**Hand-over after the visit: DN80 hand valve for building services**

The customer fits out plant rooms and rooftop stations for heating and chilled water. They want a wafer butterfly valve with a hand lever, used to shut off branches and to throttle them. They would take 20,000 a year.

**Pipework.** Pipe is 88.9 x 3.2 mm. Face to face is 46 mm (EN 558 series 20). Flanges are EN 1092: PN10/16 with eight M16 bolts on a 160 mm circle, or PN6 with four M16 on 150 mm. They want to stock one valve for both. Crews lose loose gaskets, so none should be needed.

**Duty.** Water or water-glycol, -10 to 130 °C, 16 bar, tight when shut. Condensation and rain outside.

**Room.** Pipes carry 80 mm of insulation, and the handle must work outside it. Nothing may stand more than 250 mm above the pipe axis or reach more than 180 mm from the stem. Mass 3.5 kg at most, as one man fits it overhead.

**Handling.**
- One gloved hand works it. Opening at full pressure takes no more than 300 N.
- If a catch has to be released, that takes under 30 N.
- A 300 N pull at the handle's end must break nothing, also against the end of travel.
- It stays where it is set, in steps of 10° or finer, and the setting can be read.
- A padlock with a 6 mm shackle secures any setting.

**Later conversion.** Some valves get an actuator with an ISO 5211 F04 foot and an 11 mm square socket. The handle must come off for this with the line under pressure.

**Cost.** Aim for 35 euros at the factory door, packed.

**Who makes it.** We machine, assemble and pressure-test in house. Our regular suppliers cover plastics, sheet metal, forgings, castings of all common kinds, rubber, bar work, sintered parts, springs, coatings and catalogue hardware.

**Design reasoning**

## What the water and the hand ask for

The shut disc carries 1.6 N/mm² x π/4 x 80² = 8.0 kN. Half goes to each shaft. With 14 mm journals and greased friction of 0.15, the journals take 8.0 kN x 7 mm x 0.15 = 8.4 N·m. I estimate 10 N·m for the rubber seat, so about 18 N·m in all. Grease dries and rubber stiffens with age, so I take 29 N·m as the working torque at 16 bar.

A gloved hand sits about 120 mm from the stem on a 162 mm lever, which the 180 mm reach allows. That gives 150 N freshly greased and 242 N at 29 N·m, inside the 300 N limit. The overload is 300 N x 162 mm = 49 N·m. I design everything from lever to disc for 50 N·m.

## Choices that set the layout

| Question | Taken | Alternative | Why it loses |
|---|---|---|---|
| Body | Wafer with four ears | Lugged body | Both flange patterns need twelve tapped lugs, which add iron and threading |
| Body material | Ductile iron | Aluminium | The mass limit leaves room for iron, so lighter metal buys nothing |
| Seat | Rubber liner round bore and faces | Seat ring in a wetted body | Needs loose gaskets and a coated bore |
| Disc | Stainless steel | Coated iron | The rim rubs on the seat at every stroke and would wear the coating |
| Holding a setting | Teeth released by squeezing | Friction clamp | At 30 mm radius and friction 0.2, 50 N·m needs 8.3 kN of clamping |
| Handle | Moulded plastic | Cast metal | Needs machining and paint, and carries heat to the hand |

## One body for two flange patterns

Each ear has one hole on the 160 mm circle, 22.5° from the stem, and one on 150 mm at 45°. The holes are cast 20.7 to 21 mm wide and need no drilling. The other four PN16 bolts pass outside the ring.

The ring is 120 mm across. Over the liner grooves its wall is 13.5 mm, so hoop stress is about 1.6 x 46.5 / 13.5 = 5.5 MPa. Grey iron would carry that too, but it is brittle where crooked bolting bends an ear.

The neck lifts the top flange to 142 mm above the pipe axis, which leaves 108 mm for the handle under the 250 mm limit. Insulation ends at 44.5 + 80 = 124.5 mm.

## A liner that is also the gasket

The EPDM liner wraps a tongue in the body, and two ribs on its back sit in grooves of the bore. Its seat is 79 mm across and the disc 80 mm, so the rim squeezes it by 0.5 mm all round. The disc's spherical hub ends press on matching pads at every angle. The 13 mm holes grip the 13.92 mm shafts.

A bead on each face stands 1.2 mm proud. The flanges squash it until they meet the iron. Only liner and disc touch water.

The open disc leaves the body on both sides. At the face it is 2 x √(40² - 23²) = 65.5 mm wide, in an 82.5 mm pipe bore.

## Two short shafts instead of one long one

A through shaft would need a thick hub right across the flow. Two shafts leave the middle of the disc an 11 mm lens.

The upper shaft drives through a spline of module 0.5. Its 13 mm tip circle equals the liner's hole, so it enters without cutting the rubber. A master flat lets it in one way only. About 20 full teeth carry 50 N·m / 6 mm = 8.3 kN, or some 55 MPa on 0.9 x 8.2 mm flanks. The weakest round section is the 10.7 mm relief: 16 x 50 000 / (π x 10.7³) = 208 MPa in shear. That calls for hardened 420 stainless.

The lower shaft bears on 17 mm of iron: 4.0 kN / (13.9 x 17) = 17 MPa mean. Greased shafts can run on that directly. The cost aim decides against bushes.

With the handle off, 16 bar behind a leaking liner would push a shaft out with about 250 N. A dog-point screw in a groove holds the upper one, a circlip in a groove the lower. The groove's 0.3 mm step carries 250 N / 13.5 mm² = 19 MPa. A toothed washer would save that cut in the bore, but its hold would rest on bite alone with hot water behind it.

## Holding a setting with one hand

The lever's underside is the grip and a trigger lies on top. The palm presses the trigger down 6° about a pin 57 mm from the stem. Its nose hangs below the pin, so four teeth swing about 3 mm inward, out of a notched ring. They clear the crests by about 0.4 mm.

Sixteen notches at 7.5° give 13 positions. At 50 N·m each tooth carries 50 000 / 35 / 4 = 357 N. The flanks lean 12°, which lets the teeth in easily but relies on friction to keep them there.

The spring makes about 2.1 N/mm (1 mm wire, 8 mm mean diameter, eight coils). It pushes with 19 N locked and 27 N pressed, or 10 to 14 N at the hand.

A lug under the dome meets a stop at each end of the 90° travel, with 50 000 / 31 = 1.6 kN.

## Plastic above a hot flange

A separate barrier covers the iron flange and holds an air space under the notch plate. Plastic under screw preload creeps, so two steel sleeves take the preload. They also take the plate's torque and the stop's side push: at most 50 000 / 42 + 1 600 / 2 = 2.0 kN on one sleeve, or 66 MPa on the 3 mm floor. The price is two steel heat bridges.

## Pieces and how they are made

| Piece | Material | Process | What it asks of the shape |
|---|---|---|---|
| Body | Ductile iron | Sand cast, machined, powder coated | 1.5° draft from the mid-plane across the pipe, 2 mm stock |
| Liner, plug | EPDM | Transfer moulded | Low ribs and beads that strip |
| Disc | Stainless 304 | Investment cast, turned, broached | Chip undercut below the spline |
| Drive shaft | Stainless 420 | Turned, hobbed, milled, hardened, ground | Relief for the hob |
| Lower shaft | Stainless 420 | Turned, hardened, ground | Plain cylinder |
| Barrier, notch plate, trigger, cover | PA6-GF30 | Injection moulded | Draft, thin walls, few slides |
| Lever | PA6-GF30 | Moulded over the insert | Ribs instead of lumps |
| Hub insert | Sintered stainless | Pressed and sintered | Straight outside |
| Spring | Stainless 301 | Coiled | Closed ends |

At 20,000 a year the moulds and dies pay. Bought in: O-ring, screws, sleeves, circlip, washer and pivot pin.

## Building it

1. Fold the liner into the coated body. Grease it and push the disc in edgewise.
2. Fit lower shaft, circlip and plug from below.
3. Push in the drive shaft with its O-ring. Run the shaft screw to the groove's floor with thread lock and back it off a third of a turn.
4. Test shell, seat and torque.
5. Fit barrier, notch plate, sleeves and two screws.
6. Build spring, trigger and pin into the lever. Set it on the square, which fits one way only, and screw it down. Snap and screw the cover on.

## Check against the brief

| Target | Verdict |
|---|---|
| 46 mm face to face, both flange patterns | Met |
| No loose gaskets; tight at 16 bar | Gaskets met; tightness to be tested |
| -10 to 130 °C | To be tested, above all the plastic near the sleeves |
| Condensation and rain | Not shown: O-ring, plug and drains guard the shafts, but the zinc-plated sleeves and plate screws get wet. They must pass a corrosion test or become stainless |
| 80 mm insulation | Met: the plate screws' tips stay 4.5 mm above it |
| 250 mm height, 180 mm reach | Met: about 220 and 162 mm |
| 3.5 kg | Met by estimate: about 3 kg |
| Opening under 300 N | To be tested: 242 N at the working torque, 150 N freshly greased |
| Release under 30 N | To be tested: 10 to 14 N before friction |
| 300 N at the end | Missed at the stops, elsewhere to be tested: 50 N·m against a stop is about the plastic's limit. A man on a ladder needs more than that, so lug and stops must get taller and the plate's floor thicker before release, by an amount to be worked out for warm, damp PA6 once the plate's heat is measured; this costs plastic and some of the 30 mm of spare height |
| Steps of 10° or finer, readable | Met: 7.5°, pointer and 13 ticks |
| 6 mm padlock | Met with a 7 mm hole; the shackle must span the 27 mm arm, and tools can still take the handle off |
| F04 actuator, line under pressure | Met: the 11 mm square fits, and at 250 N the 4 mm dog that holds the upper shaft sees 250 / 12.6 = 20 MPa in shear, while the lower shaft's circlip loads its groove with only 19 MPa. Shut the valve first, as only friction then holds the disc |
| 35 euros | Not costed: to be worked out from quotes for 20,000 a year, packing included; served by cast ear holes, unbushed shafts, moulded handle and the liner as gasket |

The model doesn't have the taller lug and stops and the thicker plate floor yet.

Weak spots, all accepted but the teeth's hold:
- The plastic arm gives an estimated 5 to 6 mm at the tip under full load.
- The teeth need friction of about 0.1 to hold at 50 N·m, which must be tried wet. If they slip, the flanks must lean well under 12° before release. The outer two teeth, 11.25° off the line of pull, would then jam, so they must go and the inner two get taller to carry the load.
- Ear holes leave the bolts over 2 mm of play each way, so the fitter has to centre the valve.
- Pockets under the trigger hold a little rain until it dries.

design.py (build123d, millimetres) builds the pieces and their assembly, and ends with product, the parts list, where each made piece names the folder of its shop programs. Its other words: bodies: what moves as one, the first standing still; joins: how the copies of a body hold; joints: a tree, each at 0 in the pose drawn; after: joints that move first; holds_by: the pair that keeps a setting, or hand, or load; flexible: thin and springy; stops: copies that meet at the end of a range; springs: their two ends; order: each copy with the way it comes from, and how far; show: about six seconds of the product at work; stands: false if it is held, hung or bolted down; mounted: what a wall, door or bench holds; yearly: how many are made in a year; spec: the ratings, loads, sizes and flows of such a product; turn: leaves its place by turning. Part 1 of 2:

FILE: design.py
"""Wafer butterfly valve DN80 PN16 with a squeeze lever. The pipe runs along y, the stem along z."""
from math import acos, cos, degrees, pi, radians, sin, sqrt, tan

from build123d import *


# Body; heights count from the pipe's axis
FACE_TO_FACE = 46  # EN 558 series 20
BOLTS = ((160, 22.5), (150, 45))  # EN 1092 PN16 and PN6: circle, angle from the stem
RING_R, RING_EDGE, RIDGE_ROUND, CAST_DRAFT, CAST_ROUND, CAST_FILLET = 60, 0.6, 40, 1.5, 2, 3
EAR_HOLE, EAR_R, EAR_LEAN, SADDLE_R, WEB = 21, 15, 30, 6, 11
NECK_D, RIB_W, FOOT_D, FOOT_Z, FOOT_DRAFT = 27, 34, 30, 68, 3  # the foot is the round boss under the ring
WEDGE = (2, 59), (20, 63), (24.5, 50)  # inner end, crest and outer end of the low shoulders beside the neck
WEDGE_Y, WEDGE_ROUND, WEDGE_EDGE = 15, 4, 1.5
STOCK = 2  # on the casting's faces that are machined
FLANGE_D, FLANGE_CIRCLE, FLANGE_HOLE = 54, 42, 5.5  # ISO 5211 F04
TAPPED_CORE = 5.3  # two flange holes are tapped M6 on this core, which still clears an actuator's M5 bolts (ISO 273 fine)
FLANGE_Z, FLANGE_T, RECESS_D, RECESS_DEEP = 142, 7.5, 30, 3  # ISO 5211 F04 recess
BORE_R, TONGUE_Y, BED_EDGE = 44, 18, 0.4  # the liner's bed and its broken edge
GROOVE_R, GROOVE_Y, GROOVE_W = 46.5, 10, 4  # two grooves in the bore hold the liner
STEM_BORE, PLUG_BORE, PLUG_Z = 14, 16, -63
CLIP_D, CLIP_Z, CLIP_W = 14.6, -61, 1.1  # groove in the stem's bore for the circlip under the lower shaft (DIN 472)
SCREW_Z, SCREW_L, DOG_D, DOG_L = 120, 8, 4, 1.75  # shaft screw ISO 4028 M6, headless and flush in the back of the neck
CATCH_D, CATCH_Z, CATCH_W = 18, 2.5, 2  # groove for the plug's bead, from the foot's end

# Liner and disc
LINER_R, BEAD_R, BEAD_PROUD, MOUTH_R, SEAT_R, SEAT_Y, POLE_PAD_R = 56.5, 49, 1.2, 40.5, 39.5, 5, 12.5
DISC_R, DISC_RIM, RIM_ROUND, DISC_MID, HUB_R, HUB_NOSE = 40, 3.6, 1, 11, 11.5, 6.5
LINER_HOLE, SOCKET_Z, PILOT_Z, SPLINE_HOLE, MOUTH_EDGE = 13, 23, 27, 11.2, 0.5
CHIP_D, CHIP_Z, CHIP_W = 13.6, 14, 2.5  # undercut into which the broach breaks its chips

# Shafts
SHAFT_D, END_DRILL, END_THREAD = 13.92, 14, 11
SQUARE, SQUARE_PLAY, SQUARE_L, STEM_PROUD = 11, 0.06, 14, 12  # ISO 5211 F04 square
KEYED_CORNER, MARK_W, MARK_DEEP = 5.7, 1.5, 0.8  # a cut corner takes the lever one way only; a slot lies along the disc
MODULE, SPLINE_TEETH, PRESSURE_ANGLE = 0.5, 24, 20  # involute spline, no larger than the liner's hole
SPLINE_Z, SPLINE_L, SPLINE_PLAY, MASTER_FLAT = 17, 9, 0.05, 5.55  # the flat lets it into the disc one way only
RELIEF_D, RELIEF_W, LEAD_IN = 10.7, 3, 20  # the hob's relief ends in a cone that opens the liner's hole
WAIST_D, WAIST_Z = 13, (66, 82)  # holds the grease
GROOVE_D, O_RING_Z, O_GROOVE_W, DOG_PLAY, CHAMFER = 10.8, 133, 2.7, 0.3, 0.8

# Barrier and notch plate
WALL, DECK, CORNER, DRAFT, FINE_DRAFT = 2.7, 3, 0.8, 1, 0.6
BARRIER_R, BARRIER_Z, PLATE_Z, KEY_ANGLE, KEY_DEEP = 29.5, 132.5, 151, 40, 3.5
DOME_R, SEAM_Z, SEAM_GAP = 40, 163.5, 0.5
POSITIONS, TRAVEL, OPENED = 13, 90, 67.5
LEG_R, TOOTH_R, TOOTH_W, FLANK, TOOTH_LEAD, TOOTH_PLAY, TEETH = (30.5, 33.7), 36.3, 2.85, 12, 0.4, 0.08, 4
STOP_R, STOP_ANGLE, STOP_WEB_R, STOP_WEB = (29.2, 33.7), 42, 25, 5
LUG_R, LUG_ANGLE, LUG_TOP, HAUNCH_ANGLE, HAUNCH_Z, HAUNCH_ROUND = (28, 33.7), 48, 18, 92, 3.5, 4
SLEEVE_D, SLEEVE_BORE, DRAIN_D = 10, 6.4, 4

# Lever, cover and trigger; heights count from the dome's lower edge, x runs along the arm
LENGTH, ARM_W, CHANNEL_W, TIP_WALL, RISE, LEDGE_Z = 162, 27, 22, 5.7, 7, 24.5
SKIRT, SHELF, CONE = (38.5, 7.5), (33.5, 9.5), (26, 29)
ROOT_X, ROOT_Z, GRIP_DEEP, GRIP_R, GRIP_AXIS = 82, 13, 10.5, 13.7, 3
RIB_X, RIB_PITCH, RIBS, RIB_DEEP = 91, 6.2, 10, 0.9
STRIP_W, STRIP_LEAN, STRIP_RISE, STRIP_Z, CROWN_R, STRIP_EDGE = 21.2, 10, 8.5, 30.7, 32, 3.2
JOINT_X, TRIGGER_X, LOCK_X, LOCK_D = 62, 154, 141, 7
KNEE_X, NOSE_R, NOSE_CROWN, NOSE_EDGE = 20, 28, 80, 1  # from the knee the cover falls and flattens, to end flush at the dome's rim
BLANK_AT, BLANK_D = (-14.5, -14.7), 6.5
SNAP_X, SNAP_Y, SNAP_Z, SNAP_T, SNAP_W, BARB, SNAP_PLAY = -21, 5.5, 8, 1.3, 4, 1, 0.15  # two hooks hold the cover's nose down
LEVER_HUB, HUB_L, SHELL, NOSE_WALL, COVER_SUNK, LEG_DEEP, WINDOW_X, CHEEK_Y = 24.5, 23.5, 2.3, 3.6, 1.2, 6.5, 21.5, 3.9
INSERT_D, INSERT_Z, INSERT_RIBS, INSERT_RIB, DOME_RIBS, DOME_RIB = 19, (-22, 6), 12, (1, 2.2), 5, 1.8
PIVOT_X, PIVOT_Z, PIN_D, PIN_L, PRESS, BOSS_X, BOSS_Z, BOSS_NEST = 57, 25.2, 4, 24, 6, 45.5, 14, 1.5
SPRING_X, SPRING_Z, SPRING_D, WIRE, FITTED, FREE = 90, 19.6, 9, 1, 21, 30
BRACE_X, BRACE_Y, BRACE_PITCH, BRACES, BRACE_T = (60, 71), 6.5, 19, 4, 2.6  # crossed ribs in the arm


def slope(angle):
    return tan(radians(angle))


def polar(r, angle):
    return r * cos(radians(angle)), r * sin(radians(angle))


def ledge(x, below=0):
    """A point (x, z) on the arm's upper edge, or so far below it."""
    return x, LEDGE_Z + x * slope(RISE) - below


def arm_plane(below=0):
    return Plane((0, 0, LEDGE_Z - below), x_dir=(1, 0, slope(RISE)), z_dir=(-slope(RISE), 0, 1))


UP = (Align.CENTER, Align.CENTER, Align.MIN)
HALF = FACE_TO_FACE / 2
STEP = TRAVEL / (POSITIONS - 1)
EARS = [polar(circle / 2, 90 - angle) for circle, angle in BOLTS]
FLANGE_HOLES = [polar(FLANGE_CIRCLE / 2, 45 + 90 * k) for k in range(4)]
AXIS_Z = EARS[0][1] + EAR_R
SHAFT_L = FLANGE_Z + STEM_PROUD - SPLINE_Z
SOCKET_TOP = FLANGE_Z + STEM_PROUD - SEAM_Z
SCREW_Y = GROOVE_D / 2 + DOG_PLAY + SCREW_L
SLEEVE_L = PLATE_Z + DECK - FLANGE_Z
MOUTH_Z = sqrt(DISC_R**2 - (STEM_BORE / 2) ** 2) - STEM_BORE / 2 - MOUTH_EDGE  # point of the cone that chamfers each socket
SPLINE_D = MODULE * (SPLINE_TEETH + 2)
PIVOT = Axis((PIVOT_X, 0, PIVOT_Z), (0, 1, 0))
ARM_BOTTOM = [(-60, 0), (DOME_R, 0), (ROOT_X, ROOT_Z), ledge(ROOT_X + 3.5, GRIP_DEEP), ledge(200, GRIP_DEEP)]
TRIGGER_TOP = [(WINDOW_X, 19), ledge(PIVOT_X - 4, 1.7), ledge(JOINT_X, 1.7), ledge(JOINT_X + 0.4), ledge(200)]


def turned(*points):
    """A solid of revolution about z, from (r, z) points."""
    with BuildPart() as part:
        with BuildSketch(Plane.XZ):
            Polygon(*points, align=None)
        revolve(axis=Axis.Z)
    return part.part


def peg(d, z0, z1, draft=DRAFT):
    """A round peg or core pin that is d across at z0 and narrows toward z1."""
    return turned((0, z0), (d / 2, z0), (d / 2 - abs(z1 - z0) * slope(draft), z1), (0, z1))


def boss(d, z0, z1):
    """A peg that stands on a face at z0, with a fillet at its foot."""
    way = 1 if z1 > z0 else -1
    with BuildPart() as part:
        add([peg(d, z0, z1), peg(d + 2 * CORNER + 0.2, z0, z0 - 0.5 * way, 0)])
        fillet([e for e in part.edges().filter_by(GeomType.CIRCLE) if abs(e.radius - d / 2) < 1e-4], CORNER)
    return part.part


def above(points, z=100):
    """All that lies between a side view of (x, z) points and the height z."""
    with BuildPart() as part:
        with BuildSketch(Plane.XZ):
            Polygon(*points, (points[-1][0], z), (points[0][0], z), align=None)
        extrude(amount=100, both=True)
    return part.part


def arc_wall(radii, angle, z0, z1):
    """A piece of ring wall, centred on +x, that has its size at z0 and narrows toward z1."""
    with BuildPart() as part:
        with BuildSketch(Plane.XY.offset(z0)):
            Circle(radii[1])
            Circle(radii[0], mode=Mode.SUBTRACT)
            Polygon((0, 0), polar(99, -angle / 2), (99, 0), polar(99, angle / 2), align=None, mode=Mode.INTERSECT)
        extrude(amount=z1 - z0, taper=FINE_DRAFT)
    return part.part


def blend(pair, radius):
    """Two solids as one, with a fillet where they meet."""
    whole = pair[0] + pair[1]
    return whole.fillet(radius, new_edges(*pair, combined=whole))


def cast_hole(r, y):
    """A hole of radius r at the casting's parting, which widens with the draft out to y on both sides."""
    end = r + y * slope(CAST_DRAFT)
    return Rot(90, 0, 0) * turned((0, -y), (end, -y), (r, 0), (end, y), (0, y))


def body_casting():
    """Ring, shoulders, neck, foot and ears as cast, drafted from the parting at y = 0."""
    under, r = FLANGE_Z - FLANGE_T, NECK_D / 2
    dx, dz = polar(40, -90 - EAR_LEAN)
    x = RIB_W / 2 + SADDLE_R
    saddle = x, EARS[0][1] + sqrt((EAR_R + SADDLE_R) ** 2 - (EARS[0][0] - x) ** 2)
    with BuildPart() as web:
        with BuildSketch(Plane.XZ) as outline:
            Polygon(*EARS, *[(x + dx, z + dz) for x, z in EARS[::-1]], align=None)
            offset(amount=EAR_R)
            mirror(about=Plane.XZ)
            Polygon((0, 0), EARS[0], saddle, (0, saddle[1]), align=None)
            with Locations(saddle):
                Circle(SADDLE_R, mode=Mode.SUBTRACT)
            mirror(about=Plane.YZ)
            Circle(RING_R - 5)
            RectangleRounded(RIB_W, FLANGE_Z - 1, CAST_FILLET, align=(Align.CENTER, Align.MIN))
            fillet([v for v in outline.vertices() if Vector(v).length < RING_R], CAST_ROUND)
        extrude(amount=WEB / 2)
        draft(web.faces().filter_by(Axis.Y, reverse=True), Plane.XZ, CAST_DRAFT)
        fillet(web.faces().sort_by(Axis.Y)[0].edges(), CAST_ROUND)
        mirror(about=Plane.XZ)
    with BuildPart() as shoulders:  # arched along the pipe, so that they sink toward the ring
        with BuildSketch() as outline:
            Polygon(*WEDGE, (WEDGE[0][0], BORE_R), align=None)
            fillet(outline.vertices().sort_by(Axis.Y)[-1], WEDGE_ROUND)
        revolve(axis=Axis.X, revolution_arc=180)
        Box(2 * RING_R, 2 * WEDGE_Y, 2 * FLANGE_Z, mode=Mode.INTERSECT)
        fillet([e for e in shoulders.faces().filter_by(Axis.Y).edges() if e.center().length > LINER_R], WEDGE_EDGE)
        mirror(about=Plane.YZ)
    with BuildPart() as column:  # foot, neck and top flange
        with BuildSketch(Plane.XZ) as outline:
            rim, top = FLANGE_D / 2 + STOCK, FLANGE_Z + STOCK
            Polygon((0, -FOOT_Z), (FOOT_D / 2, FOOT_D / 2 * slope(FOOT_DRAFT) - FOOT_Z), (FOOT_D / 2, -BORE_R), (r, 0), (r, under - 1), (rim, under), (rim, top - 0.8), (0, top + 0.4), align=None)
            fillet([v for v in outline.vertices() if 0 < v.X < RIB_W / 2 and abs(v.Y) > RING_R], CAST_FILLET)
        revolve(axis=Axis.Z)
    with BuildPart() as ring:
        with BuildSketch() as outline:
            end, y = RING_R - STOCK * slope(CAST_DRAFT), HALF + STOCK
            Polygon((0, -y), (end, -y), (RING_R + HALF * slope(CAST_DRAFT), 0), (end, y), (0, y), align=None)
            fillet(outline.vertices().sort_by(Axis.X)[-1], RIDGE_ROUND)
        revolve(axis=Axis.Y)
    with BuildPart() as casting:
        add(blend([blend([blend([ring.part, shoulders.part], CAST_FILLET), column.part], CAST_FILLET), web.part], CAST_ROUND))
        add(cast_hole(BORE_R - STOCK, FACE_TO_FACE), mode=Mode.SUBTRACT)
        with Locations(*[(x * i, 0, z * k) for x, z in EARS for i in (1, -1) for k in (1, -1)]):
            add(cast_hole((EAR_HOLE - WEB * slope(CAST_DRAFT)) / 2, WEB), mode=Mode.SUBTRACT)
    return casting.part


def liner_bed(y, extra=0):
    """(r, y) of the grooved tongue that the liner wraps, out to y on both sides; the liner's back is larger by `extra`."""
    back = BORE_R + extra
    side = [(back, GROOVE_Y), (GROOVE_R, GROOVE_Y), (GROOVE_R, GROOVE_Y + GROOVE_W), (back, GROOVE_Y + GROOVE_W), (back, TONGUE_Y - RING_EDGE), (back + RING_EDGE, TONGUE_Y), (LINER_R, TONGUE_Y), (LINER_R, y)]
    return [(r, -y) for r, y in side[::-1]] + side


def make_body():
    with BuildPart() as body:
        add(body_casting())
        face = [(LINER_R + BED_EDGE, HALF), (RING_R - RING_EDGE, HALF), (RING_R + 1, HALF - RING_EDGE - 1), (RING_R + 1, FACE_TO_FACE), (0, FACE_TO_FACE)]
        add(turned(*[(r, -y) for r, y in face[::-1]], *liner_bed(HALF - BED_EDGE), *face), rotation=(90, 0, 0), mode=Mode.SUBTRACT)
        rim, low, high = FLANGE_D / 2, FLANGE_Z - FLANGE_T - 1, FLANGE_Z + 2 * STOCK
        add(turned((0, FLANGE_Z), (rim, FLANGE_Z), (rim, low), (FLANGE_D, low), (FLANGE_D, high), (0, high)), mode=Mode.SUBTRACT)
        Cylinder(STEM_BORE / 2, 2 * FLANGE_Z, mode=Mode.SUBTRACT)
        with Locations((0, 0, FLANGE_Z)):
            Hole(RECESS_D / 2, RECESS_DEEP)
            with Locations((0, 0, -RECESS_DEEP)):  # lead-in for the O-ring
                CounterSinkHole(STEM_BORE / 2, STEM_BORE / 2 + CHAMFER, 3, 60)
            with Locations(*FLANGE_HOLES[1::2]):
                Hole(FLANGE_HOLE / 2, FLANGE_T + 2)
            with Locations(*FLANGE_HOLES[::2]):  # M6 for the plate screws
                Hole(3, FLANGE_T + 2)
        add([peg(PLUG_BORE, PLUG_Z, -FOOT_Z - 2, 0), peg(CLIP_D, CLIP_Z, CLIP_Z - CLIP_W, 0), Pos(0, 0, CATCH_Z - FOOT_Z) * peg(CATCH_D, 0, CATCH_W, 0)], mode=Mode.SUBTRACT)
        with Locations((0, 0, SCREW_Z)):  # M6 for the shaft screw
            Cylinder(3, NECK_D, rotation=(-90, 0, 0), align=UP, mode=Mode.SUBTRACT)
    return body.part


def make_liner():
    with BuildPart() as pad:  # spherical seats on which the disc's hubs seal
        add(turned((0, 35), (POLE_PAD_R - 2, 35), (POLE_PAD_R + 5, BORE_R - 2), (0, BORE_R - 2)))
        mirror(about=Plane.XY)
        Sphere(SEAT_R + 0.05, rotation=(0, 0, 90), mode=Mode.SUBTRACT)
        Cylinder(BORE_R - 1, FACE_TO_FACE, rotation=(90, 0, 0), mode=Mode.INTERSECT)
    with BuildPart() as liner:
        with BuildSketch():
            with BuildLine():
                Polyline(*liner_bed(HALF - 1, 0.2))
                for s in (1, -1):
                    ThreePointArc((LINER_R, s * (HALF - 1)), ((LINER_R + BEAD_R) / 2, s * (HALF + BEAD_PROUD)), (BEAD_R, s * (HALF - 0.5)))
                    Polyline((BEAD_R, s * (HALF - 0.5)), (MOUTH_R + 0.6, s * HALF), (MOUTH_R, s * (HALF - 0.6)), (SEAT_R + 0.4, s * (SEAT_Y + 1.5)), (SEAT_R, s * SEAT_Y))
                Line((SEAT_R, -SEAT_Y), (SEAT_R, SEAT_Y))
            make_face()
        revolve(axis=Axis.Y)
        add(pad.part)
        Cylinder(LINER_HOLE / 2, 2 * BORE_R + 2, mode=Mode.SUBTRACT)
    return liner.part


def spline_points(tip_d, play=0):
    """Root, middle and tip of each flank of the involute spline, once round."""
    alpha, pitch_r = radians(PRESSURE_ANGLE), MODULE * SPLINE_TEETH / 2
    root_r = pitch_r - 1.25 * MODULE
    flank = []
    for r in (root_r, (root_r + tip_d / 2) / 2, tip_d / 2):
        a = acos(min(pitch_r * cos(alpha) / r, 1))
        flank.append((r, degrees(pi / 2 / SPLINE_TEETH + tan(alpha) - alpha - tan(a) + a + play / r)))
    tooth = [(r, -a) for r, a in flank] + flank[::-1]
    return [polar(r, a + 360 * k / SPLINE_TEETH) for k in range(SPLINE_TEETH) for r, a in tooth]


def drilled(d, z0, z1):
    """A blind hole from z0 to z1, with the drill's point."""
    return turned((0, z0), (d / 2, z0), (d / 2, z1), (0, z1 + (d / 2 / slope(59)) * (1 if z1 > z0 else -1)))


def disc_casting(radius, edge):
    """A lens with two bullet-shaped hubs, inside a sphere; rim and hub ends are rounded, to spare the liner."""
    sag, nose = (DISC_MID - DISC_RIM) / 2, SOCKET_Z + 3 - HUB_NOSE
    lens_r = (DISC_R**2 + sag**2) / (2 * sag)
    with BuildPart() as hub:
        with BuildSketch(Plane.YZ):
            with Locations((0, HUB_NOSE + nose), (0, DISC_R + 2)):
                Ellipse(HUB_R, nose)
            with Locations((0, HUB_NOSE + nose)):
                Rectangle(2 * HUB_R, DISC_R + 2 - HUB_NOSE - nose, align=(Align.CENTER, Align.MIN))
            split(bisect_by=Plane.YZ, keep=Keep.BOTTOM)
        revolve(axis=Axis.Z)
    lens = Pos(0, DISC_MID / 2 - lens_r) * Rot(0, 0, -90) * Solid.make_sphere(lens_r)
    with BuildPart() as disc:
        add(blend([lens, hub.part], 4))
        Box(99, 99, 99, align=(Align.CENTER, Align.MIN, Align.MIN), mode=Mode.INTERSECT)
        mirror(about=Plane.XY)
        mirror(about=Plane.XZ)
        Sphere(radius, rotation=(0, 0, 90), mode=Mode.INTERSECT)
        fillet([e for e in disc.edges() if abs((e @ 0.5).length - radius) < 1e-3 and min(abs((e @ u).Y) for u in (0, 0.5, 1)) > 1], edge)
    return disc.part


def spline_section(tip_d, play=0):
    """The spline with its master flat, which lies toward +x."""
    with BuildSketch() as section:
        Polygon(*spline_points(tip_d, play), align=None)
        split(bisect_by=Plane.YZ.offset(MASTER_FLAT + 2 * play), keep=Keep.BOTTOM)
    return section.sketch


def make_disc():
    with BuildPart() as disc:
        add(disc_casting(DISC_R, RIM_ROUND))
        add([drilled(STEM_BORE, -DISC_R, -SOCKET_Z + 1), drilled(SPLINE_HOLE, DISC_R, CHIP_Z - 0.5), peg(STEM_BORE, PILOT_Z, DISC_R, 0)], mode=Mode.SUBTRACT)
        mouth = turned((0, MOUTH_Z), (DISC_R - MOUTH_Z, DISC_R), (0, DISC_R))
        add([mouth, mouth.mirror(Plane.XY), peg(CHIP_D, CHIP_Z, CHIP_Z + CHIP_W, 0)], mode=Mode.SUBTRACT)
        with BuildSketch(Plane.XY.offset(PILOT_Z)):
            add(spline_section(SPLINE_D + 0.2, SPLINE_PLAY))
        extrude(amount=CHIP_Z + CHIP_W - PILOT_Z, mode=Mode.SUBTRACT)
    return disc.part


GROOVES = [(z - SPLINE_Z - w / 2, w) for z, w in ((O_RING_Z, O_GROOVE_W), (SCREW_Z, DOG_D + 2 * DOG_PLAY))]


def shaft_profile(r):
    """(r, z) of the drive shaft from the spline through relief and waist, with journals of radius r."""
    relief, waist = RELIEF_D / 2, WAIST_D / 2
    z0, z1, z2 = SPLINE_L + RELIEF_W, WAIST_Z[0] - SPLINE_Z, WAIST_Z[1] - SPLINE_Z
    cone, ramp = (r - relief) / slope(LEAD_IN), (r - waist) / slope(LEAD_IN)
    return [(SPLINE_D / 2, SPLINE_L), (relief, z0 - 1), (relief, z0), (r, z0 + cone), (r, z1 - ramp), (waist, z1), (waist, z2), (r, z2 + ramp)]


def keyed_square(play):
    """The stem's square with its cut corner, `play` wider than the standard."""
    with BuildSketch() as square:
        Rectangle(SQUARE + play, SQUARE + play)
        with PolarLocations(KEYED_CORNER + play, 1, start_angle=45):
            Rectangle(SQUARE, SQUARE, align=(Align.MIN, Align.CENTER), mode=Mode.SUBTRACT)
    return square.sketch


def end_thread(z, way):
    """The M5 hole in a shaft's end."""
    return [drilled(4.2, z, z + way * END_DRILL), peg(5, z, z + way * END_THREAD, 0)]


def make_drive_shaft():
    r = SHAFT_D / 2
    with BuildPart() as shaft:
        add(turned((0, 0), (SPLINE_D / 2 - CHAMFER, 0), (SPLINE_D / 2, CHAMFER), *shaft_profile(r), (r, SHAFT_L - CHAMFER), (r - CHAMFER, SHAFT_L), (0, SHAFT_L)))
        with BuildSketch():
            Circle(r)
            add(spline_section(SPLINE_D + 0.02), mode=Mode.SUBTRACT)
        extrude(amount=SPLINE_L + RELIEF_W - 0.5, mode=Mode.SUBTRACT)
        for z, w in GROOVES:
            add(turned((GROOVE_D / 2, z), (r + 1, z), (r + 1, z + w), (GROOVE_D / 2, z + w)), mode=Mode.SUBTRACT)
        with BuildSketch(Plane.XY.offset(SHAFT_L)):
            Circle(r + 1)
            add(keyed_square(-SQUARE_PLAY), mode=Mode.SUBTRACT)
        extrude(amount=-SQUARE_L, mode=Mode.SUBTRACT)
        with Locations((0, 0, SHAFT_L)):
            Box(SHAFT_D, MARK_W, 2 * MARK_DEEP, mode=Mode.SUBTRACT)
        add(end_thread(SHAFT_L, -1), mode=Mode.SUBTRACT)
    return shaft.part


def make_lower_shaft():
    with BuildPart() as shaft:
        Cylinder(SHAFT_D / 2, -CLIP_Z - SOCKET_Z, align=UP)
        chamfer(shaft.edges().filter_by(GeomType.CIRCLE), CHAMFER)
        add(end_thread(0, 1), mode=Mode.SUBTRACT)  # for a puller, once the circlip is out
    return shaft.part


def make_circlip():
    """As it lies in its groove, under z = 0, with two eyes for the pliers."""
    r = CLIP_D / 2 - 0.05
    with BuildPart() as clip:
        with BuildSketch():
            Circle(r)
            Circle(r - 1.9, mode=Mode.SUBTRACT)
            with Locations(polar(r - 1.9, 28), polar(r - 1.9, -28)):
                Circle(1.8)
                Circle(0.85, mode=Mode.SUBTRACT)
            Rectangle(CLIP_D, 2, align=(Align.MIN, Align.CENTER), mode=Mode.SUBTRACT)
        extrude(amount=-1)
    return clip.part


def make_plug():
    """A rubber cup whose bead snaps into the groove; polyethylene would not bear the body's 130 C."""
    r, bead, high = PLUG_BORE / 2 + 0.3, CATCH_D / 2 - 0.2, FOOT_Z + PLUG_Z - 0.4
    with BuildPart() as plug:
        add(turned((0, 0), (r, 0), (r, CATCH_Z), (bead, CATCH_Z), (bead, CATCH_Z + 0.8), (r - 0.8, high), (0, high)))
        add(peg(PLUG_BORE - 5, high, 2.5, 3), mode=Mode.SUBTRACT)
    return plug.part


def keys(radii, play=0):
    """The two keys under the notch plate, with their tops at z = 0."""
    return [Rot(0, 0, angle) * arc_wall(radii, KEY_ANGLE + 3 * play, 0, -KEY_DEEP - play) for angle in (-45, 135)]


def make_barrier():
    """Its origin lies on the top flange."""
    low, top = BARRIER_Z - FLANGE_Z, PLATE_Z - FLANGE_Z
    with BuildPart() as barrier:
        add(peg(2 * BARRIER_R, low, top, FINE_DRAFT))
        add([peg(2 * BARRIER_R - 3.8, low, 0), peg(2 * BARRIER_R - 4.6, top, DECK)], mode=Mode.SUBTRACT)
        fillet(barrier.edges().filter_by_position(Axis.Z, DECK - 0.1, DECK + 0.1).filter_by(GeomType.CIRCLE), CORNER)
        add(peg(RECESS_D - 0.2, 0, 0.5 - RECESS_DEEP))  # spigot in the F04 recess
        add([peg(LEVER_HUB + 1, -RECESS_DEEP, 0), peg(LEVER_HUB + 1, DECK, 0)], mode=Mode.SUBTRACT)
        with Locations(*FLANGE_HOLES[::2]):  # bosses round the sleeves
            add(peg(SLEEVE_D + 4.2, DECK, top))
            add(peg(SLEEVE_D + 0.35, top, 0, FINE_DRAFT), mode=Mode.SUBTRACT)
        with Locations(*FLANGE_HOLES[1::2]):  # drains over the two free flange holes
            add(peg(FLANGE_HOLE, DECK, 0), mode=Mode.SUBTRACT)
        with Locations((0, 0, top)):
            add(keys((BARRIER_R - 4, BARRIER_R + 1), 0.3), mode=Mode.SUBTRACT)
    return barrier.part


def teeth(count, z0, z1, play=0):
    """The trigger's teeth, or with play the notches that take them: centred on +x, wider toward the top.
     tips and roots are bevelled, as a lead-in."""
    root, tip = LEG_R[1] + TOOTH_LEAD, TOOTH_R - TOOTH_LEAD
    w0, w1 = (TOOTH_W / 2 - (r - LEG_R[1]) * slope(FLANK) for r in (root, tip))
    side = [(LEG_R[1] - 0.6, w0 + TOOTH_LEAD), (LEG_R[1], w0 + TOOTH_LEAD), (root, w0), (tip, w1), (TOOTH_R, w1 - TOOTH_LEAD)]
    with BuildPart() as part:
        with BuildSketch(Plane.XY.offset(z0)):
            with PolarLocations(3 * play, count, -STEP * (count - 1) / 2, STEP * count):
                Polygon(*[(r, -w - play) for r, w in side], *[(r, w + play) for r, w in side[::-1]], align=None)
        extrude(amount=z1 - z0, taper=-FINE_DRAFT)
    return part.part


def make_notch_plate():
    """Its origin lies on the barrier."""
    top, notches, root = SEAM_Z - SEAM_GAP - PLATE_Z, POSITIONS + TEETH - 1, TOOTH_R + 0.2
    with BuildPart() as bowl:
        with BuildSketch(Plane.XZ):
            with BuildLine():
                ThreePointArc((BARRIER_R + 0.5, 0), (DOME_R - 2.4, 5.2), (DOME_R, top))
                Polyline((DOME_R, top), (0, top), (0, 0), (BARRIER_R + 0.5, 0))
            make_face()
        revolve(axis=Axis.Z)
    with BuildPart() as plate:
        with Locations(Rot(0, 0, TRAVEL / 2)):  # notches
            add(arc_wall((LEG_R[1] + 0.2, DOME_R - 2), STEP * (notches + 1), DECK, top))
            add(teeth(notches + 2, DECK, top, TOOTH_PLAY), mode=Mode.SUBTRACT)
        for way in (1, -1):  # end stops; a web across the struck end of each ties it to the floor and the bowl's wall
            with Locations(Rot(0, 0, 180 + TRAVEL / 2 + way * (TRAVEL + LUG_ANGLE + STOP_ANGLE - 0.9) / 2)):
                add(arc_wall(STOP_R, STOP_ANGLE, DECK, top))
                add(Rot(0, 0, way * (STOP_WEB - STOP_ANGLE) / 2) * arc_wall((STOP_WEB_R, DOME_R - 2), STOP_WEB, DECK, top))
        add(bowl.part, mode=Mode.INTERSECT)
        add(bowl.part - turned((0, DECK), (BARRIER_R + 0.5, DECK), (root - 2.2, 5.2), (root, 8), (root + 0.3, top), (0, top)))
        add(keys((BARRIER_R - 2.7, BARRIER_R - 0.7)))
        add(peg(LEVER_HUB + 3.6, DECK, DECK + 1.5))  # a collar turns rain from the stem to the drains
        add(peg(LEVER_HUB + 0.4, DECK + 1.5, 0), mode=Mode.SUBTRACT)
        for d, places in ((SLEEVE_D + 0.15, FLANGE_HOLES[::2]), (DRAIN_D, FLANGE_HOLES[1::2])):
            with Locations(*places):
                add(peg(d, DECK, 0, FINE_DRAFT), mode=Mode.SUBTRACT)
        for k in range(POSITIONS):  # ticks: the deeper, the further they run down the bowl
            deep = 1.1 if k % 6 == 0 else 0.7 if k % 2 == 0 else 0.4
            with PolarLocations(DOME_R - deep, 1, start_angle=180 + k * STEP):
                Box(3, 0.8, 3 * top, align=(Align.MIN, Align.CENTER, Align.CENTER), mode=Mode.SUBTRACT)
    return plate.part


def bar(x0, x1, width, top, bottom, lean):
    """A round-ended bar along the arm, from `top` to `bottom` under the ledge. It is `width` wide at the ledge and widens downward by `lean`."""
    u0, u1 = x0 / cos(radians(RISE)), x1 / cos(radians(RISE))
    with BuildPart() as part:
        for below in (top, bottom):
            with BuildSketch(arm_plane(below)):
                with Locations(((u0 + u1) / 2, 0)):
                    SlotCenterToCenter(u1 - u0 - width, width + 2 * below * slope(lean))
        loft(ruled=True)
    return part.part


def under_ledge(below):
    return above([ledge(-60, below), ledge(200, below)], -50)


def grip(radius, ribs=0):
    """The rounded underside of the handle, with its ribs."""
    start, end = ROOT_X - (2 if ribs else 4), LENGTH / cos(radians(RISE)) - ARM_W / 2 - (0 if ribs else TIP_WALL - 3)
    with BuildPart() as part:
        with BuildSketch():
            with Locations((end, 0)):
                Rectangle(end - start, 2 * radius, align=(Align.MAX, Align.CENTER))
                Circle(radius)
            for k in range(ribs):
                with Locations((RIB_X + RIB_PITCH * k, radius + 2.5 - RIB_DEEP)):
                    Circle(2.5, mode=Mode.SUBTRACT)
            split(bisect_by=Plane.XZ, keep=Keep.BOTTOM)
        revolve(axis=Axis.X)
    return (arm_plane(GRIP_DEEP) * Pos(0, 0, GRIP_AXIS) * Rot(90, 0, 0) * part.part) & under_ledge(GRIP_DEEP)


def cheeks():
    """Two walls that hold the pivot pin."""
    with BuildPart() as part:
        with BuildSketch():
            with Locations((BOSS_X + 4, CHEEK_Y), (BOSS_X + 4, -CHEEK_Y)):
                Rectangle(PIVOT_X + 1 - BOSS_X, 3.2, align=(Align.MIN, Align.CENTER))
        extrude(amount=PIVOT_Z + 4.6, taper=FINE_DRAFT)
    return part.part


def braces(channel):
    """Crossed ribs on the channel's floor, from the cheeks round the spring to the tip. They keep the open arm from twisting."""
    corners = [(BRACE_X[0], CHEEK_Y), (BRACE_X[1], -BRACE_Y), *[(SPRING_X + k * BRACE_PITCH, (-1) ** k * BRACE_PITCH / 2) for k in range(BRACES)]]
    walls = [cheeks()]
    for start, end in zip(corners, corners[1:]):
        with BuildPart() as rib:
            with BuildSketch(Plane.XY.offset(DECK)):
                SlotArc(Edge.make_line(start, end), BRACE_T)
            extrude(amount=ledge(LENGTH)[1], taper=FINE_DRAFT)
        walls += [rib.part, rib.part.mirror(Plane.XZ)]
    trough = channel & under_ledge(GRIP_DEEP)
    pockets = trough - walls
    roots = [e for e in new_edges(trough, *walls, combined=pockets) if arm_plane(GRIP_DEEP).to_local_coords(e @ 0.5).Z < -1e-3]
    return trough - [pocket.fillet(CORNER, [e for e in pocket.edges() if e in roots]) for pocket in pockets.solids()]


def stop_lug():
    """Meets the end stops, opposite the arm. Above the plate it widens into haunches that reach the dome's next ribs."""
    low = -LEG_DEEP - 0.4
    with BuildPart() as side:  # the room for a stop
        with BuildSketch(Plane.YZ) as outline:
            Polygon(*[((z - LUG_TOP) * slope(FINE_DRAFT), z) for z in (HAUNCH_Z, low)], (DOME_R, low), (DOME_R, HAUNCH_Z), align=None)
            fillet(outline.vertices().group_by(Axis.Y)[-1].sort_by(Axis.X)[0], HAUNCH_ROUND)
        extrude(amount=DOME_R, dir=(1, 0, 0))
    room = Rot(0, 0, LUG_ANGLE / 2) * side.part
    return Rot(0, 0, 180) * (arc_wall(LUG_R, HAUNCH_ANGLE, LUG_TOP, low) - [room, room.mirror(Plane.XZ)])


def pin_hole():
    """Through the far wall and both cheeks, tight on the pin."""
    return Pos(PIVOT.position) * Rot(-90, 0, 0) * peg(PIN_D - 0.03, -CHEEK_Y - 2, 99, 0)


def snap_windows():
    """Two tapered openings in the dome's top, down past the rib under which the cover's hooks catch."""
    with BuildPart() as windows:
        with BuildSketch(Plane.XY.offset(SNAP_Z - 1)):
            with Locations((SNAP_X - SNAP_PLAY, SNAP_Y), (SNAP_X - SNAP_PLAY, -SNAP_Y)):
                Rectangle(SNAP_T + BARB + 0.4, SNAP_W + 0.6, align=(Align.MIN, Align.CENTER))
        extrude(amount=LEDGE_Z - SNAP_Z, taper=-3)
    return windows.part


def spring_seat(z, way):
    """A pad with a hollow peg that enters the spring."""
    with BuildPart() as seat:
        add([peg(SPRING_D + 0.6, z - 2.4 * way, z, 3), peg(SPRING_D - 2 * WIRE - 0.4, z, z + 3 * way, 3)])
        add(peg(3.8, z + 3 * way, z - 1.2 * way, 3), mode=Mode.SUBTRACT)
    return Pos(SPRING_X, 0, 0) * seat.part


def make_hub_insert():
    """Moulded into the lever's hub and ribbed outside. The lever screw draws the floor of its socket onto the stem's end."""
    low, high = INSERT_Z
    with BuildPart() as insert:
        with BuildSketch(Plane.XY.offset(low)):
            Circle(INSERT_D / 2)
            with PolarLocations(INSERT_D / 2, INSERT_RIBS, start_angle=45):
                RectangleRounded(2 * INSERT_RIB[0], INSERT_RIB[1], 0.3)
            Circle(2.75, mode=Mode.SUBTRACT)
        extrude(amount=high - low)
        with BuildSketch(Plane.XY.offset(low)):
            add(keyed_square(SQUARE_PLAY))
            Circle(STEM_BORE / 2 + 0.1, mode=Mode.INTERSECT)
        extrude(amount=SOCKET_TOP - low, mode=Mode.SUBTRACT)
    return insert.part


def make_lever():
    with BuildPart() as dome:
        with BuildSketch(Plane.XZ):
            with BuildLine():
                RadiusArc(SKIRT, (DOME_R, 0), 22)
                RadiusArc(CONE, SHELF, 70)
                Line(SKIRT, SHELF)
                Polyline(CONE, (0, CONE[1]), (0, 0), (DOME_R, 0))
            make_face()
        revolve(axis=Axis.Z)
        add(under_ledge(0), mode=Mode.INTERSECT)
        fillet([e for e in dome.edges() if e.is_closed and 1 < e.center().Z < SHELF[1] + 1], 1)
    with BuildPart() as arm:
        add(bar(0, LENGTH, ARM_W, 0, 35, DRAFT))
        add(above(ARM_BOTTOM), mode=Mode.INTERSECT)
    with BuildPart() as hollow:  # under the dome
        add(turned((0, 0), (DOME_R - WALL, 0), (SKIRT[0] - 2.4, SKIRT[1] - 2), (SHELF[0] - 2.1, SHELF[1] - 2), (CONE[0] - 2, CONE[1] - 1), (0, CONE[1] - 1)))
        add(under_ledge(COVER_SUNK + SHELL), mode=Mode.INTERSECT)
        add(bar(-ARM_W / 2, 70, ARM_W, 0, 35, -FINE_DRAFT), mode=Mode.SUBTRACT)
        fillet([e for e in hollow.edges() if min(v.Z for v in e.vertices()) > SHELF[1]], CORNER)
    with BuildPart() as ribs:  # they tie dome and lug to the hub, and back the window's sides
        with BuildSketch():
            with PolarLocations(DOME_R / 2 + 6, DOME_RIBS, 90, 180, endpoint=True):
                Rectangle(DOME_R - 12, DOME_RIB)
            with Locations((WINDOW_X, 0)):
                Rectangle(DOME_RIB, 2 * DOME_R)
                Rectangle(DOME_R - 10, ARM_W + 2.4)
        extrude(amount=CONE[1], taper=-FINE_DRAFT)
        add(above([ledge(-60, COVER_SUNK + SHELL), ledge(60, COVER_SUNK + SHELL)]))  # the dome's top, into which they blend
        fillet([e for e in ribs.edges(Select.NEW) if e.center().length < 50], SHELL / 2)
        with BuildSketch(Plane.XY.offset(SNAP_Z)):  # the cover's hooks catch under this one
            with Locations((SNAP_X, 0)):
                Rectangle(SHELL, 2 * (SNAP_Y + SNAP_W), align=(Align.MAX, Align.CENTER))
        extrude(amount=CONE[1] - SNAP_Z, taper=-FINE_DRAFT)
    with BuildPart() as channel:
        add(bar(-CHANNEL_W / 2, LENGTH - TIP_WALL, CHANNEL_W, -1, 40, -DRAFT))
        floor = [(-60, DECK), (DOME_R - 0.5, DECK), (ROOT_X - 2.2, ROOT_Z + 2.3), ledge(ROOT_X + 0.6, GRIP_DEEP), ledge(200, GRIP_DEEP)]
        window = turned((0, -1), (TOOTH_R + 0.2, -1), (TOOTH_R + 0.26, DECK + 1), (0, DECK + 1)) & above([(WINDOW_X, DECK + 1), (WINDOW_X + 0.3, -1), (DOME_R, -1)])
        add(above(floor) + window, mode=Mode.INTERSECT)
        add(grip(GRIP_R - 3.7))
        add(braces(channel.part), mode=Mode.SUBTRACT)
        seat = above([ledge(-DOME_R, COVER_SUNK), ledge(0, COVER_SUNK)]) & peg(2 * NOSE_R + 0.4, SNAP_Z, CONE[1], -FINE_DRAFT)  # takes the cover's nose
        add(seat & bar(-50, 30, CHANNEL_W, -1, 40, -DRAFT))
    with BuildPart() as lever:
        add(blend([dome.part, arm.part], CORNER))
        fillet(lever.faces().filter_by(arm_plane()).sort_by(Axis.Z)[-1].edges(), 1)
        add(grip(GRIP_R, RIBS))
        add([hollow.part - ribs.part, channel.part], mode=Mode.SUBTRACT)
        add([boss(LEVER_HUB, 0, -HUB_L), peg(LEVER_HUB, DECK, INSERT_Z[1] + 2), spring_seat(SPRING_Z, 1)])
        add((cheeks() + Pos(BOSS_X, 0) * peg(12, 0, BOSS_Z + BOSS_NEST)) & above(floor))
        add(stop_lug() & (hollow.part + peg(2 * DOME_R, 0, -HUB_L)))
        add(make_hub_insert() + peg(INSERT_D - 2.5, -HUB_L, INSERT_Z[1] + 2, 0), mode=Mode.SUBTRACT)
        add([pin_hole(), snap_windows()], mode=Mode.SUBTRACT)
        with Locations((BOSS_X, 0)):  # boss for the cover screw; the cover's boss nests in it, which keeps the hooks in their catch
            add([peg(7.6, 0, BOSS_Z - DECK), peg(4, BOSS_Z - DECK, BOSS_Z), peg(7.2, BOSS_Z + BOSS_NEST, BOSS_Z)], mode=Mode.SUBTRACT)
        with Locations((LOCK_X, 0, ledge(LOCK_X)[1] + 0.5)):  # lower half of the padlock hole
            Cylinder(LOCK_D / 2, 2 * ARM_W, rotation=(90, 0, 0), mode=Mode.SUBTRACT)
        with BuildSketch():  # pointer
            Polygon((-DOME_R + 1, -2.5), (-DOME_R + 1, 2.5), (-DOME_R - 1.2, 0), align=None)
        with BuildSketch(Plane.XY.offset(SKIRT[1] - 1)):
            Polygon((-SKIRT[0] + 0.5, -0.5), (-SKIRT[0] + 0.5, 0.5), (-SKIRT[0] - 0.6, 0), align=None)
        loft()
        with BuildSketch(arm_plane(0.5)):  # blank for a thermometer's stem
            with Locations(BLANK_AT):
                Circle(BLANK_D / 2)
        extrude(amount=1.1, taper=15)
    return lever.part


def strip(inset=0):
    """The trigger's crowned top, or the room inside it."""
    with BuildPart() as crown:
        with BuildSketch(Plane((0, 0, STRIP_Z - CROWN_R / cos(radians(STRIP_RISE))), x_dir=(0, 1, 0), z_dir=(1, 0, slope(STRIP_RISE)))):
            Circle(CROWN_R - inset)
        extrude(amount=200)
    with BuildPart() as part:
        add(bar(KNEE_X, TRIGGER_X - inset, STRIP_W - 2 * inset, -16, 8, STRIP_LEAN))
        add(crown.part, mode=Mode.INTERSECT)
        fillet(part.faces().sort_by(Axis.Z)[-1].edges(), STRIP_EDGE - inset)
    return part.part


def cover_skin(inset=0):
    """The trigger's section carried on toward the dome, where it sinks into the top; or the room inside it."""
    drop = STRIP_Z - NOSE_R * slope(STRIP_RISE) - ledge(-NOSE_R)[1]
    with BuildPart() as skin:
        for x in range(-NOSE_R - 2, JOINT_X + 10, 10):
            fall = max(KNEE_X - x, 0) / (KNEE_X + NOSE_R)
            with BuildSketch(Plane.YZ.offset(x)) as section:
                with Locations((0, STRIP_Z + x * slope(STRIP_RISE) - drop * fall**3 - inset)):
                    Circle(CROWN_R + (NOSE_CROWN - CROWN_R) * fall**2 - inset, align=(Align.CENTER, Align.MAX))
                with Locations((0, ledge(x, 8)[1])):
                    Trapezoid(STRIP_W - 2 * inset + 16 * slope(STRIP_LEAN), 20, 90 - STRIP_LEAN, align=(Align.CENTER, Align.MIN), mode=Mode.INTERSECT)
                fillet(section.vertices().sort_by(Axis.Y)[-2:], STRIP_EDGE - (inset or (STRIP_EDGE - NOSE_EDGE) * fall**2))
        loft()
    return skin.part


def between(x0, x1, below):
    """The room over the arm from x0 to x1, with drafted ends."""
    (_, z0), (_, z1) = ledge(x0, below), ledge(x1, below)
    return above([(x0 + 1.5, 100), (x0, z0), (x1, z1), (x1 - 1.5, 100)], 101)


def make_cover():
    root, catch = ledge(SNAP_X, COVER_SUNK)[1] + 1, SNAP_Z - SNAP_PLAY
    with BuildPart() as hooks:
        with BuildSketch(Plane.XY.offset(root)):
            with Locations((SNAP_X, SNAP_Y), (SNAP_X, -SNAP_Y)):
                Rectangle(4 * SNAP_T, SNAP_W)
        extrude(amount=-root, taper=FINE_DRAFT)
        side = [(0, catch), (-BARB, catch), (-BARB, catch - 0.6), (0.1, catch - 3), (SNAP_T - 0.3, catch - 3), (SNAP_T, root)]
        add(above([(SNAP_X + x, z) for x, z in side]), mode=Mode.INTERSECT)
    with BuildPart() as cover:
        add(cover_skin() & between(-DOME_R, JOINT_X, COVER_SUNK))
        add(peg(2 * NOSE_R, ledge(-NOSE_R, 2 * COVER_SUNK)[1], 45) + between(0, 99, 2 * COVER_SUNK), mode=Mode.INTERSECT)  # its nose follows the dome's rim
        add(cover_skin(SHELL) & between(SNAP_X + SNAP_T + 0.5, JOINT_X - SHELL, 2 * COVER_SUNK), mode=Mode.SUBTRACT)
        add(hooks.part)
        roof = STRIP_Z + BOSS_X * slope(STRIP_RISE) - 1.2
        add(Pos(BOSS_X, 0) * peg(7.4, roof, BOSS_Z, FINE_DRAFT))
        add(Pos(BOSS_X, 0) * peg(2.9, BOSS_Z, roof - 2.5, 0.5), mode=Mode.SUBTRACT)
    return cover.part


def padlock_arch():
    """The trigger's half of the padlock hole, open downward."""
    with BuildPart() as arch:
        with BuildSketch(Plane.XZ):
            with Locations(ledge(LOCK_X, -0.5)):
                Circle(LOCK_D / 2)
                Trapezoid(LOCK_D + 8 * slope(4), 4, 86, align=(Align.CENTER, Align.MAX))
        extrude(amount=99, both=True)
    return arch.part


def make_trigger():
    start = JOINT_X + 0.4
    pressed = [Vector(x - PIVOT_X, z - PIVOT_Z) for x, z in (ledge(ROOT_X - 1, GRIP_DEEP), ledge(200, GRIP_DEEP))]
    landing = [v.rotate(Axis.Z, PRESS) + (PIVOT_X, PIVOT_Z) for v in pressed]  # the lower edge, which lands in the channel
    heel = [(WINDOW_X + 2.6, 30), (WINDOW_X + 3, -1), (LEG_R[0], 0.5 - LEG_DEEP), (LEG_R[0] + 1.5, DECK + 0.5)]  # bears on the window's sides
    with BuildPart() as walls:
        add(bar(0, TRIGGER_X, STRIP_W, 0, 40, -FINE_DRAFT))
        add(above(TRIGGER_TOP, -50), mode=Mode.INTERSECT)
    with BuildPart() as leg:
        add([arc_wall((LEG_R[0] - 0.25, LEG_R[1] + 0.25), 60, PIVOT_Z, -LEG_DEEP), teeth(TEETH, -LEG_DEEP, 1)])
        add(arc_wall((LEG_R[0] + 1, TOOTH_R + 0.47), 60, PIVOT_Z, 0.3))  # a shoulder backs the teeth and rests on the window's edge
        add(walls.part, mode=Mode.INTERSECT)
        add(turned((TOOTH_R - 2, -LEG_DEEP), (TOOTH_R + 1, -LEG_DEEP), (TOOTH_R + 1, 3.8 - LEG_DEEP)), mode=Mode.SUBTRACT)
    with BuildPart() as trigger:
        add(walls.part)
        add(bar(0, ROOT_X, STRIP_W - 2 * NOSE_WALL, 0, 40, FINE_DRAFT), mode=Mode.SUBTRACT)
        add(bar(PIVOT_X - 1, TRIGGER_X - SHELL, STRIP_W - 2 * SHELL, 0, 40, FINE_DRAFT), mode=Mode.SUBTRACT)
        add(above([*heel, (DOME_R - 2, 4.5), (ROOT_X - 7, ROOT_Z + 6), *[(v.X, v.Y) for v in landing]]), mode=Mode.INTERSECT)
        add(leg.part)
        add(arc_wall((LEG_R[0] + 1.8, TOOTH_R - 1.5), 26, PIVOT_Z, DECK), mode=Mode.SUBTRACT)  # cores the shoulder
        add(strip() & between(start, 200, 0))
        add(strip(SHELL) & between(start + SHELL, 200, 0), mode=Mode.SUBTRACT)
        add(spring_seat(SPRING_Z + FITTED, -1))
        with Locations(PIVOT.position):
            Cylinder(PIN_D / 2 + 0.1, 2 * ARM_W, rotation=(90, 0, 0), mode=Mode.SUBTRACT)
        add(padlock_arch(), mode=Mode.SUBTRACT)
    return trigger.part


def make_spring():
    with BuildPart() as spring:
        Cylinder(SPRING_D / 2, FITTED, align=UP)
        Cylinder(SPRING_D / 2 - WIRE, FITTED, align=UP, mode=Mode.SUBTRACT)
    return spring.part


def make_o_ring():
    with BuildPart() as ring:
        Torus(6.25, 1)
    return ring.part


def make_screw(d, length, head_d, head_h, key, tip=0.6):
    """A socket screw whose head bears on z = 0."""
    with BuildPart() as screw:
        add(turned((0, head_h), (head_d / 2, head_h), (head_d / 2, 0), (d / 2, 0), (d / 2, tip - length), (max(d / 2 - tip, 0.5), -length), (0, -length)))
        fillet(screw.edges().filter_by(GeomType.CIRCLE).sort_by(Axis.Z)[-1], head_h / 5)
        with BuildSketch(Plane.XY.offset(head_h)):
            RegularPolygon(key / 2, 6, major_radius=False)
        extrude(amount=-0.6 * key, mode=Mode.SUBTRACT)
    return screw.part


def make_shaft_screw():
    """ISO 4028 M6 with the short dog. It is run to the floor of the shaft's groove and backed off a third of a turn; thread lock keeps it there and seals the hole."""
    with BuildPart() as screw:
        add(turned((0, 0), (2.4, 0), (3, -0.6), (3, DOG_L - SCREW_L + 0.6), (2.4, DOG_L - SCREW_L), (DOG_D / 2, DOG_L - SCREW_L), (DOG_D / 2, -SCREW_L), (0, -SCREW_L)))
        with BuildSketch():
            RegularPolygon(1.5, 6, major_radius=False)
        extrude(amount=-3.5, mode=Mode.SUBTRACT)
    return screw.part


def make_ring(d, bore, high):
    with BuildPart() as ring:
        Cylinder(d / 2, high, align=UP)
        Hole(bore / 2)
    return ring.part


def make_pin():
    with BuildPart() as pin:
        Cylinder(PIN_D / 2, PIN_L, align=UP)
        chamfer(pin.edges().filter_by(GeomType.CIRCLE), 0.4)
    return pin.part

VALVE = Pos(0, 0, AXIS_Z)
STEM = VALVE * Rot(0, 0, OPENED)
HANDLE = STEM * Pos(0, 0, SEAM_Z)

if __name__ == "__main__":
    plate_screw, sleeve = make_screw(6, 25, 12, 4.6, 5, tip=3), make_ring(SLEEVE_D, SLEEVE_BORE, SLEEVE_L)
    assembly = Compound(children=[
        VALVE * make_body(),  # Body-1
        VALVE * make_liner(),  # Liner-1
        STEM * make_disc(),  # Disc-1
        STEM * Pos(0, 0, SPLINE_Z) * make_drive_shaft(),  # Drive shaft-1
        VALVE * Pos(0, 0, O_RING_Z) * make_o_ring(),  # O-ring-1
        VALVE * Pos(0, SCREW_Y, SCREW_Z) * Rot(-90, 0, 0) * make_shaft_screw(),  # Shaft screw, thread lock-1
        VALVE * Pos(0, 0, CLIP_Z) * make_lower_shaft(),  # Lower shaft-1
        VALVE * Pos(0, 0, CLIP_Z) * make_circlip(),  # Circlip-1
        VALVE * Pos(0, 0, -FOOT_Z) * make_plug(),  # Plug-1
        VALVE * Pos(0, 0, FLANGE_Z) * make_barrier(),  # Barrier-1
        VALVE * Pos(0, 0, PLATE_Z) * make_notch_plate(),  # Notch plate-1
        *[VALVE * Pos(x, y, FLANGE_Z) * sleeve for x, y in FLANGE_HOLES[::2]],  # Sleeve
        *[VALVE * Pos(x, y, PLATE_Z + DECK) * plate_screw for x, y in FLANGE_HOLES[::2]],  # Plate screw
        HANDLE * make_hub_insert(),  # Hub insert-1
        HANDLE * make_lever(),  # Lever-1
        HANDLE * Pos(0, 0, INSERT_Z[1]) * make_ring(10, 5.3, 1),  # Lever washer-1
        HANDLE * Pos(0, 0, INSERT_Z[1] + 1) * make_screw(5, 25, 8.5, 5, 4),  # Lever screw, thread lock-1
        HANDLE * Pos(SPRING_X, 0, SPRING_Z) * make_spring(),  # Spring-1
        HANDLE * make_trigger(),  # Trigger-1
        HANDLE * Pos(PIVOT_X, ARM_W / 2, PIVOT_Z) * Rot(90, 0, 0) * make_pin(),  # Pivot pin-1
        HANDLE * make_cover(),  # Cover-1
        HANDLE * Pos(BOSS_X, 0, BOSS_Z - DECK) * Rot(180, 0, 0) * make_screw(3.5, 13, 6.6, 2.9, 2.5, tip=2.8),  # Cover screw-1
    ])


def on_handle(x, y, z):
    return list((HANDLE * Pos(x, y, z)).position)


ACROSS = [*polar(1, OPENED + 90), 0]
TOP, BOTTOM = [0, 0, 1], [0, 0, -1]
product = {
    "name": "Wafer butterfly valve DN80 PN16 with lever",
    "yearly": 20000,
    "pieces": {
        "Body": {"folder": "body", "material": "ductile iron", "finish": "#dc4426 paint"},
        "Liner": {"folder": "liner", "material": "rubber EPDM", "finish": "black rubber"},
        "Disc": {"folder": "disc", "material": "stainless steel 304", "finish": "stainless steel"},
        "Drive shaft": {"folder": "drive_shaft", "material": "stainless steel 420", "finish": "stainless steel"},
        "Lower shaft": {"folder": "lower_shaft", "material": "stainless steel 420", "finish": "stainless steel"},
        "Plug": {"folder": "plug", "material": "rubber EPDM", "finish": "black rubber"},
        "Barrier": {"folder": "barrier", "material": "PA6-GF30", "finish": "#2c2f30 plastic"},
        "Notch plate": {"folder": "notch_plate", "material": "PA6-GF30", "finish": "black plastic"},
        "Lever": {"folder": "lever", "material": "PA6-GF30", "finish": "black plastic"},
        "Hub insert": {"folder": "hub_insert", "material": "sintered stainless steel", "finish": "stainless steel"},
        "Cover": {"folder": "cover", "material": "PA6-GF30", "finish": "black plastic"},
        "Trigger": {"folder": "trigger", "material": "PA6-GF30", "finish": "#d8392c plastic"},
        "Spring": {"folder": "spring", "material": "stainless spring steel 301", "finish": "stainless steel"},
        "O-ring": {"bought": "ORING 10.5x2", "material": "rubber EPDM"},
        "Shaft screw, thread lock": {"bought": "socket set screw with dog point ISO 4028 M6x8", "material": "stainless steel 304", "finish": "stainless steel", "grams": 1.2,
                                     "threads": [{"male": True, "d": 6, "pitch": 1, "from": [0, 0, 0], "to": [0, 0, DOG_L - SCREW_L]}]},
        "Circlip": {"bought": "circlip DIN 472 for a bore of 14", "material": "stainless spring steel 301", "finish": "stainless steel", "grams": 0.6, "flexible": True},
        "Plate screw": {"bought": "pan head screw ISO 14583 M6x25 8.8 with cone point, thread lock", "material": "bolt steel 23MnB4", "finish": "zinc steel", "grams": 7,
                        "threads": [{"male": True, "d": 6, "pitch": 1, "from": [0, 0, 0], "to": [0, 0, -25]}]},
        "Sleeve": {"bought": "spacer sleeve 10 x 6.4 x 12", "material": "free-cutting steel 11SMnPb30", "finish": "zinc steel", "grams": 4},  # takes the screw's force and the plate's torque
        "Lever screw, thread lock": {"bought": "ISO4762 M5x25", "material": "stainless steel 304", "finish": "stainless steel"},
        "Lever washer": {"bought": "ISO7089 M5", "material": "stainless steel 304", "finish": "stainless steel"},
        "Pivot pin": {"bought": "hinge pin 4x24 for plastics, knurled at its outer end", "material": "stainless steel 304", "finish": "stainless steel", "grams": 2.4},
        "Cover screw": {"bought": "TAPPING 3.5x13", "material": "stainless steel 304", "finish": "stainless steel"},
    },
    "bodies": {
        "frame": ["Body-1"],
        "stem": ["Disc-1", "Drive shaft-1", "O-ring-1", "Hub insert-1", "Lever-1", "Lever washer-1", "Lever screw, thread lock-1", "Spring-1", "Pivot pin-1", "Cover-1", "Cover screw-1"],
        "trigger": ["Trigger-1"],
    },
    "joins": [
        ["Plug-1", "Body-1", "snap"],
        ["Cover-1", "Lever-1", "snap"],
        ["Shaft screw, thread lock-1", "Body-1", "glue"],  # medium-strength anaerobic thread lock, for 150 C
        ["Circlip-1", "Body-1", "snap"],  # squeezed with pliers going in, it springs open in its groove
        ["Pivot pin-1", "Lever-1", "press"],
        ["Lever-1", "Hub insert-1", "overmould"],
    ],
    "joints": [
        {"name": "turn", "type": "hinge", "on": "frame", "moves": "stem", "at": [0, 0, AXIS_Z], "axis": TOP, "range": [-OPENED, TRAVEL - OPENED],
         "after": {"squeeze": PRESS}, "holds_by": ["Trigger-1", "Notch plate-1"]},
        {"name": "squeeze", "type": "hinge", "on": "stem", "moves": "trigger", "at": on_handle(PIVOT_X, 0, PIVOT_Z), "axis": ACROSS, "range": [0, PRESS]},
    ],
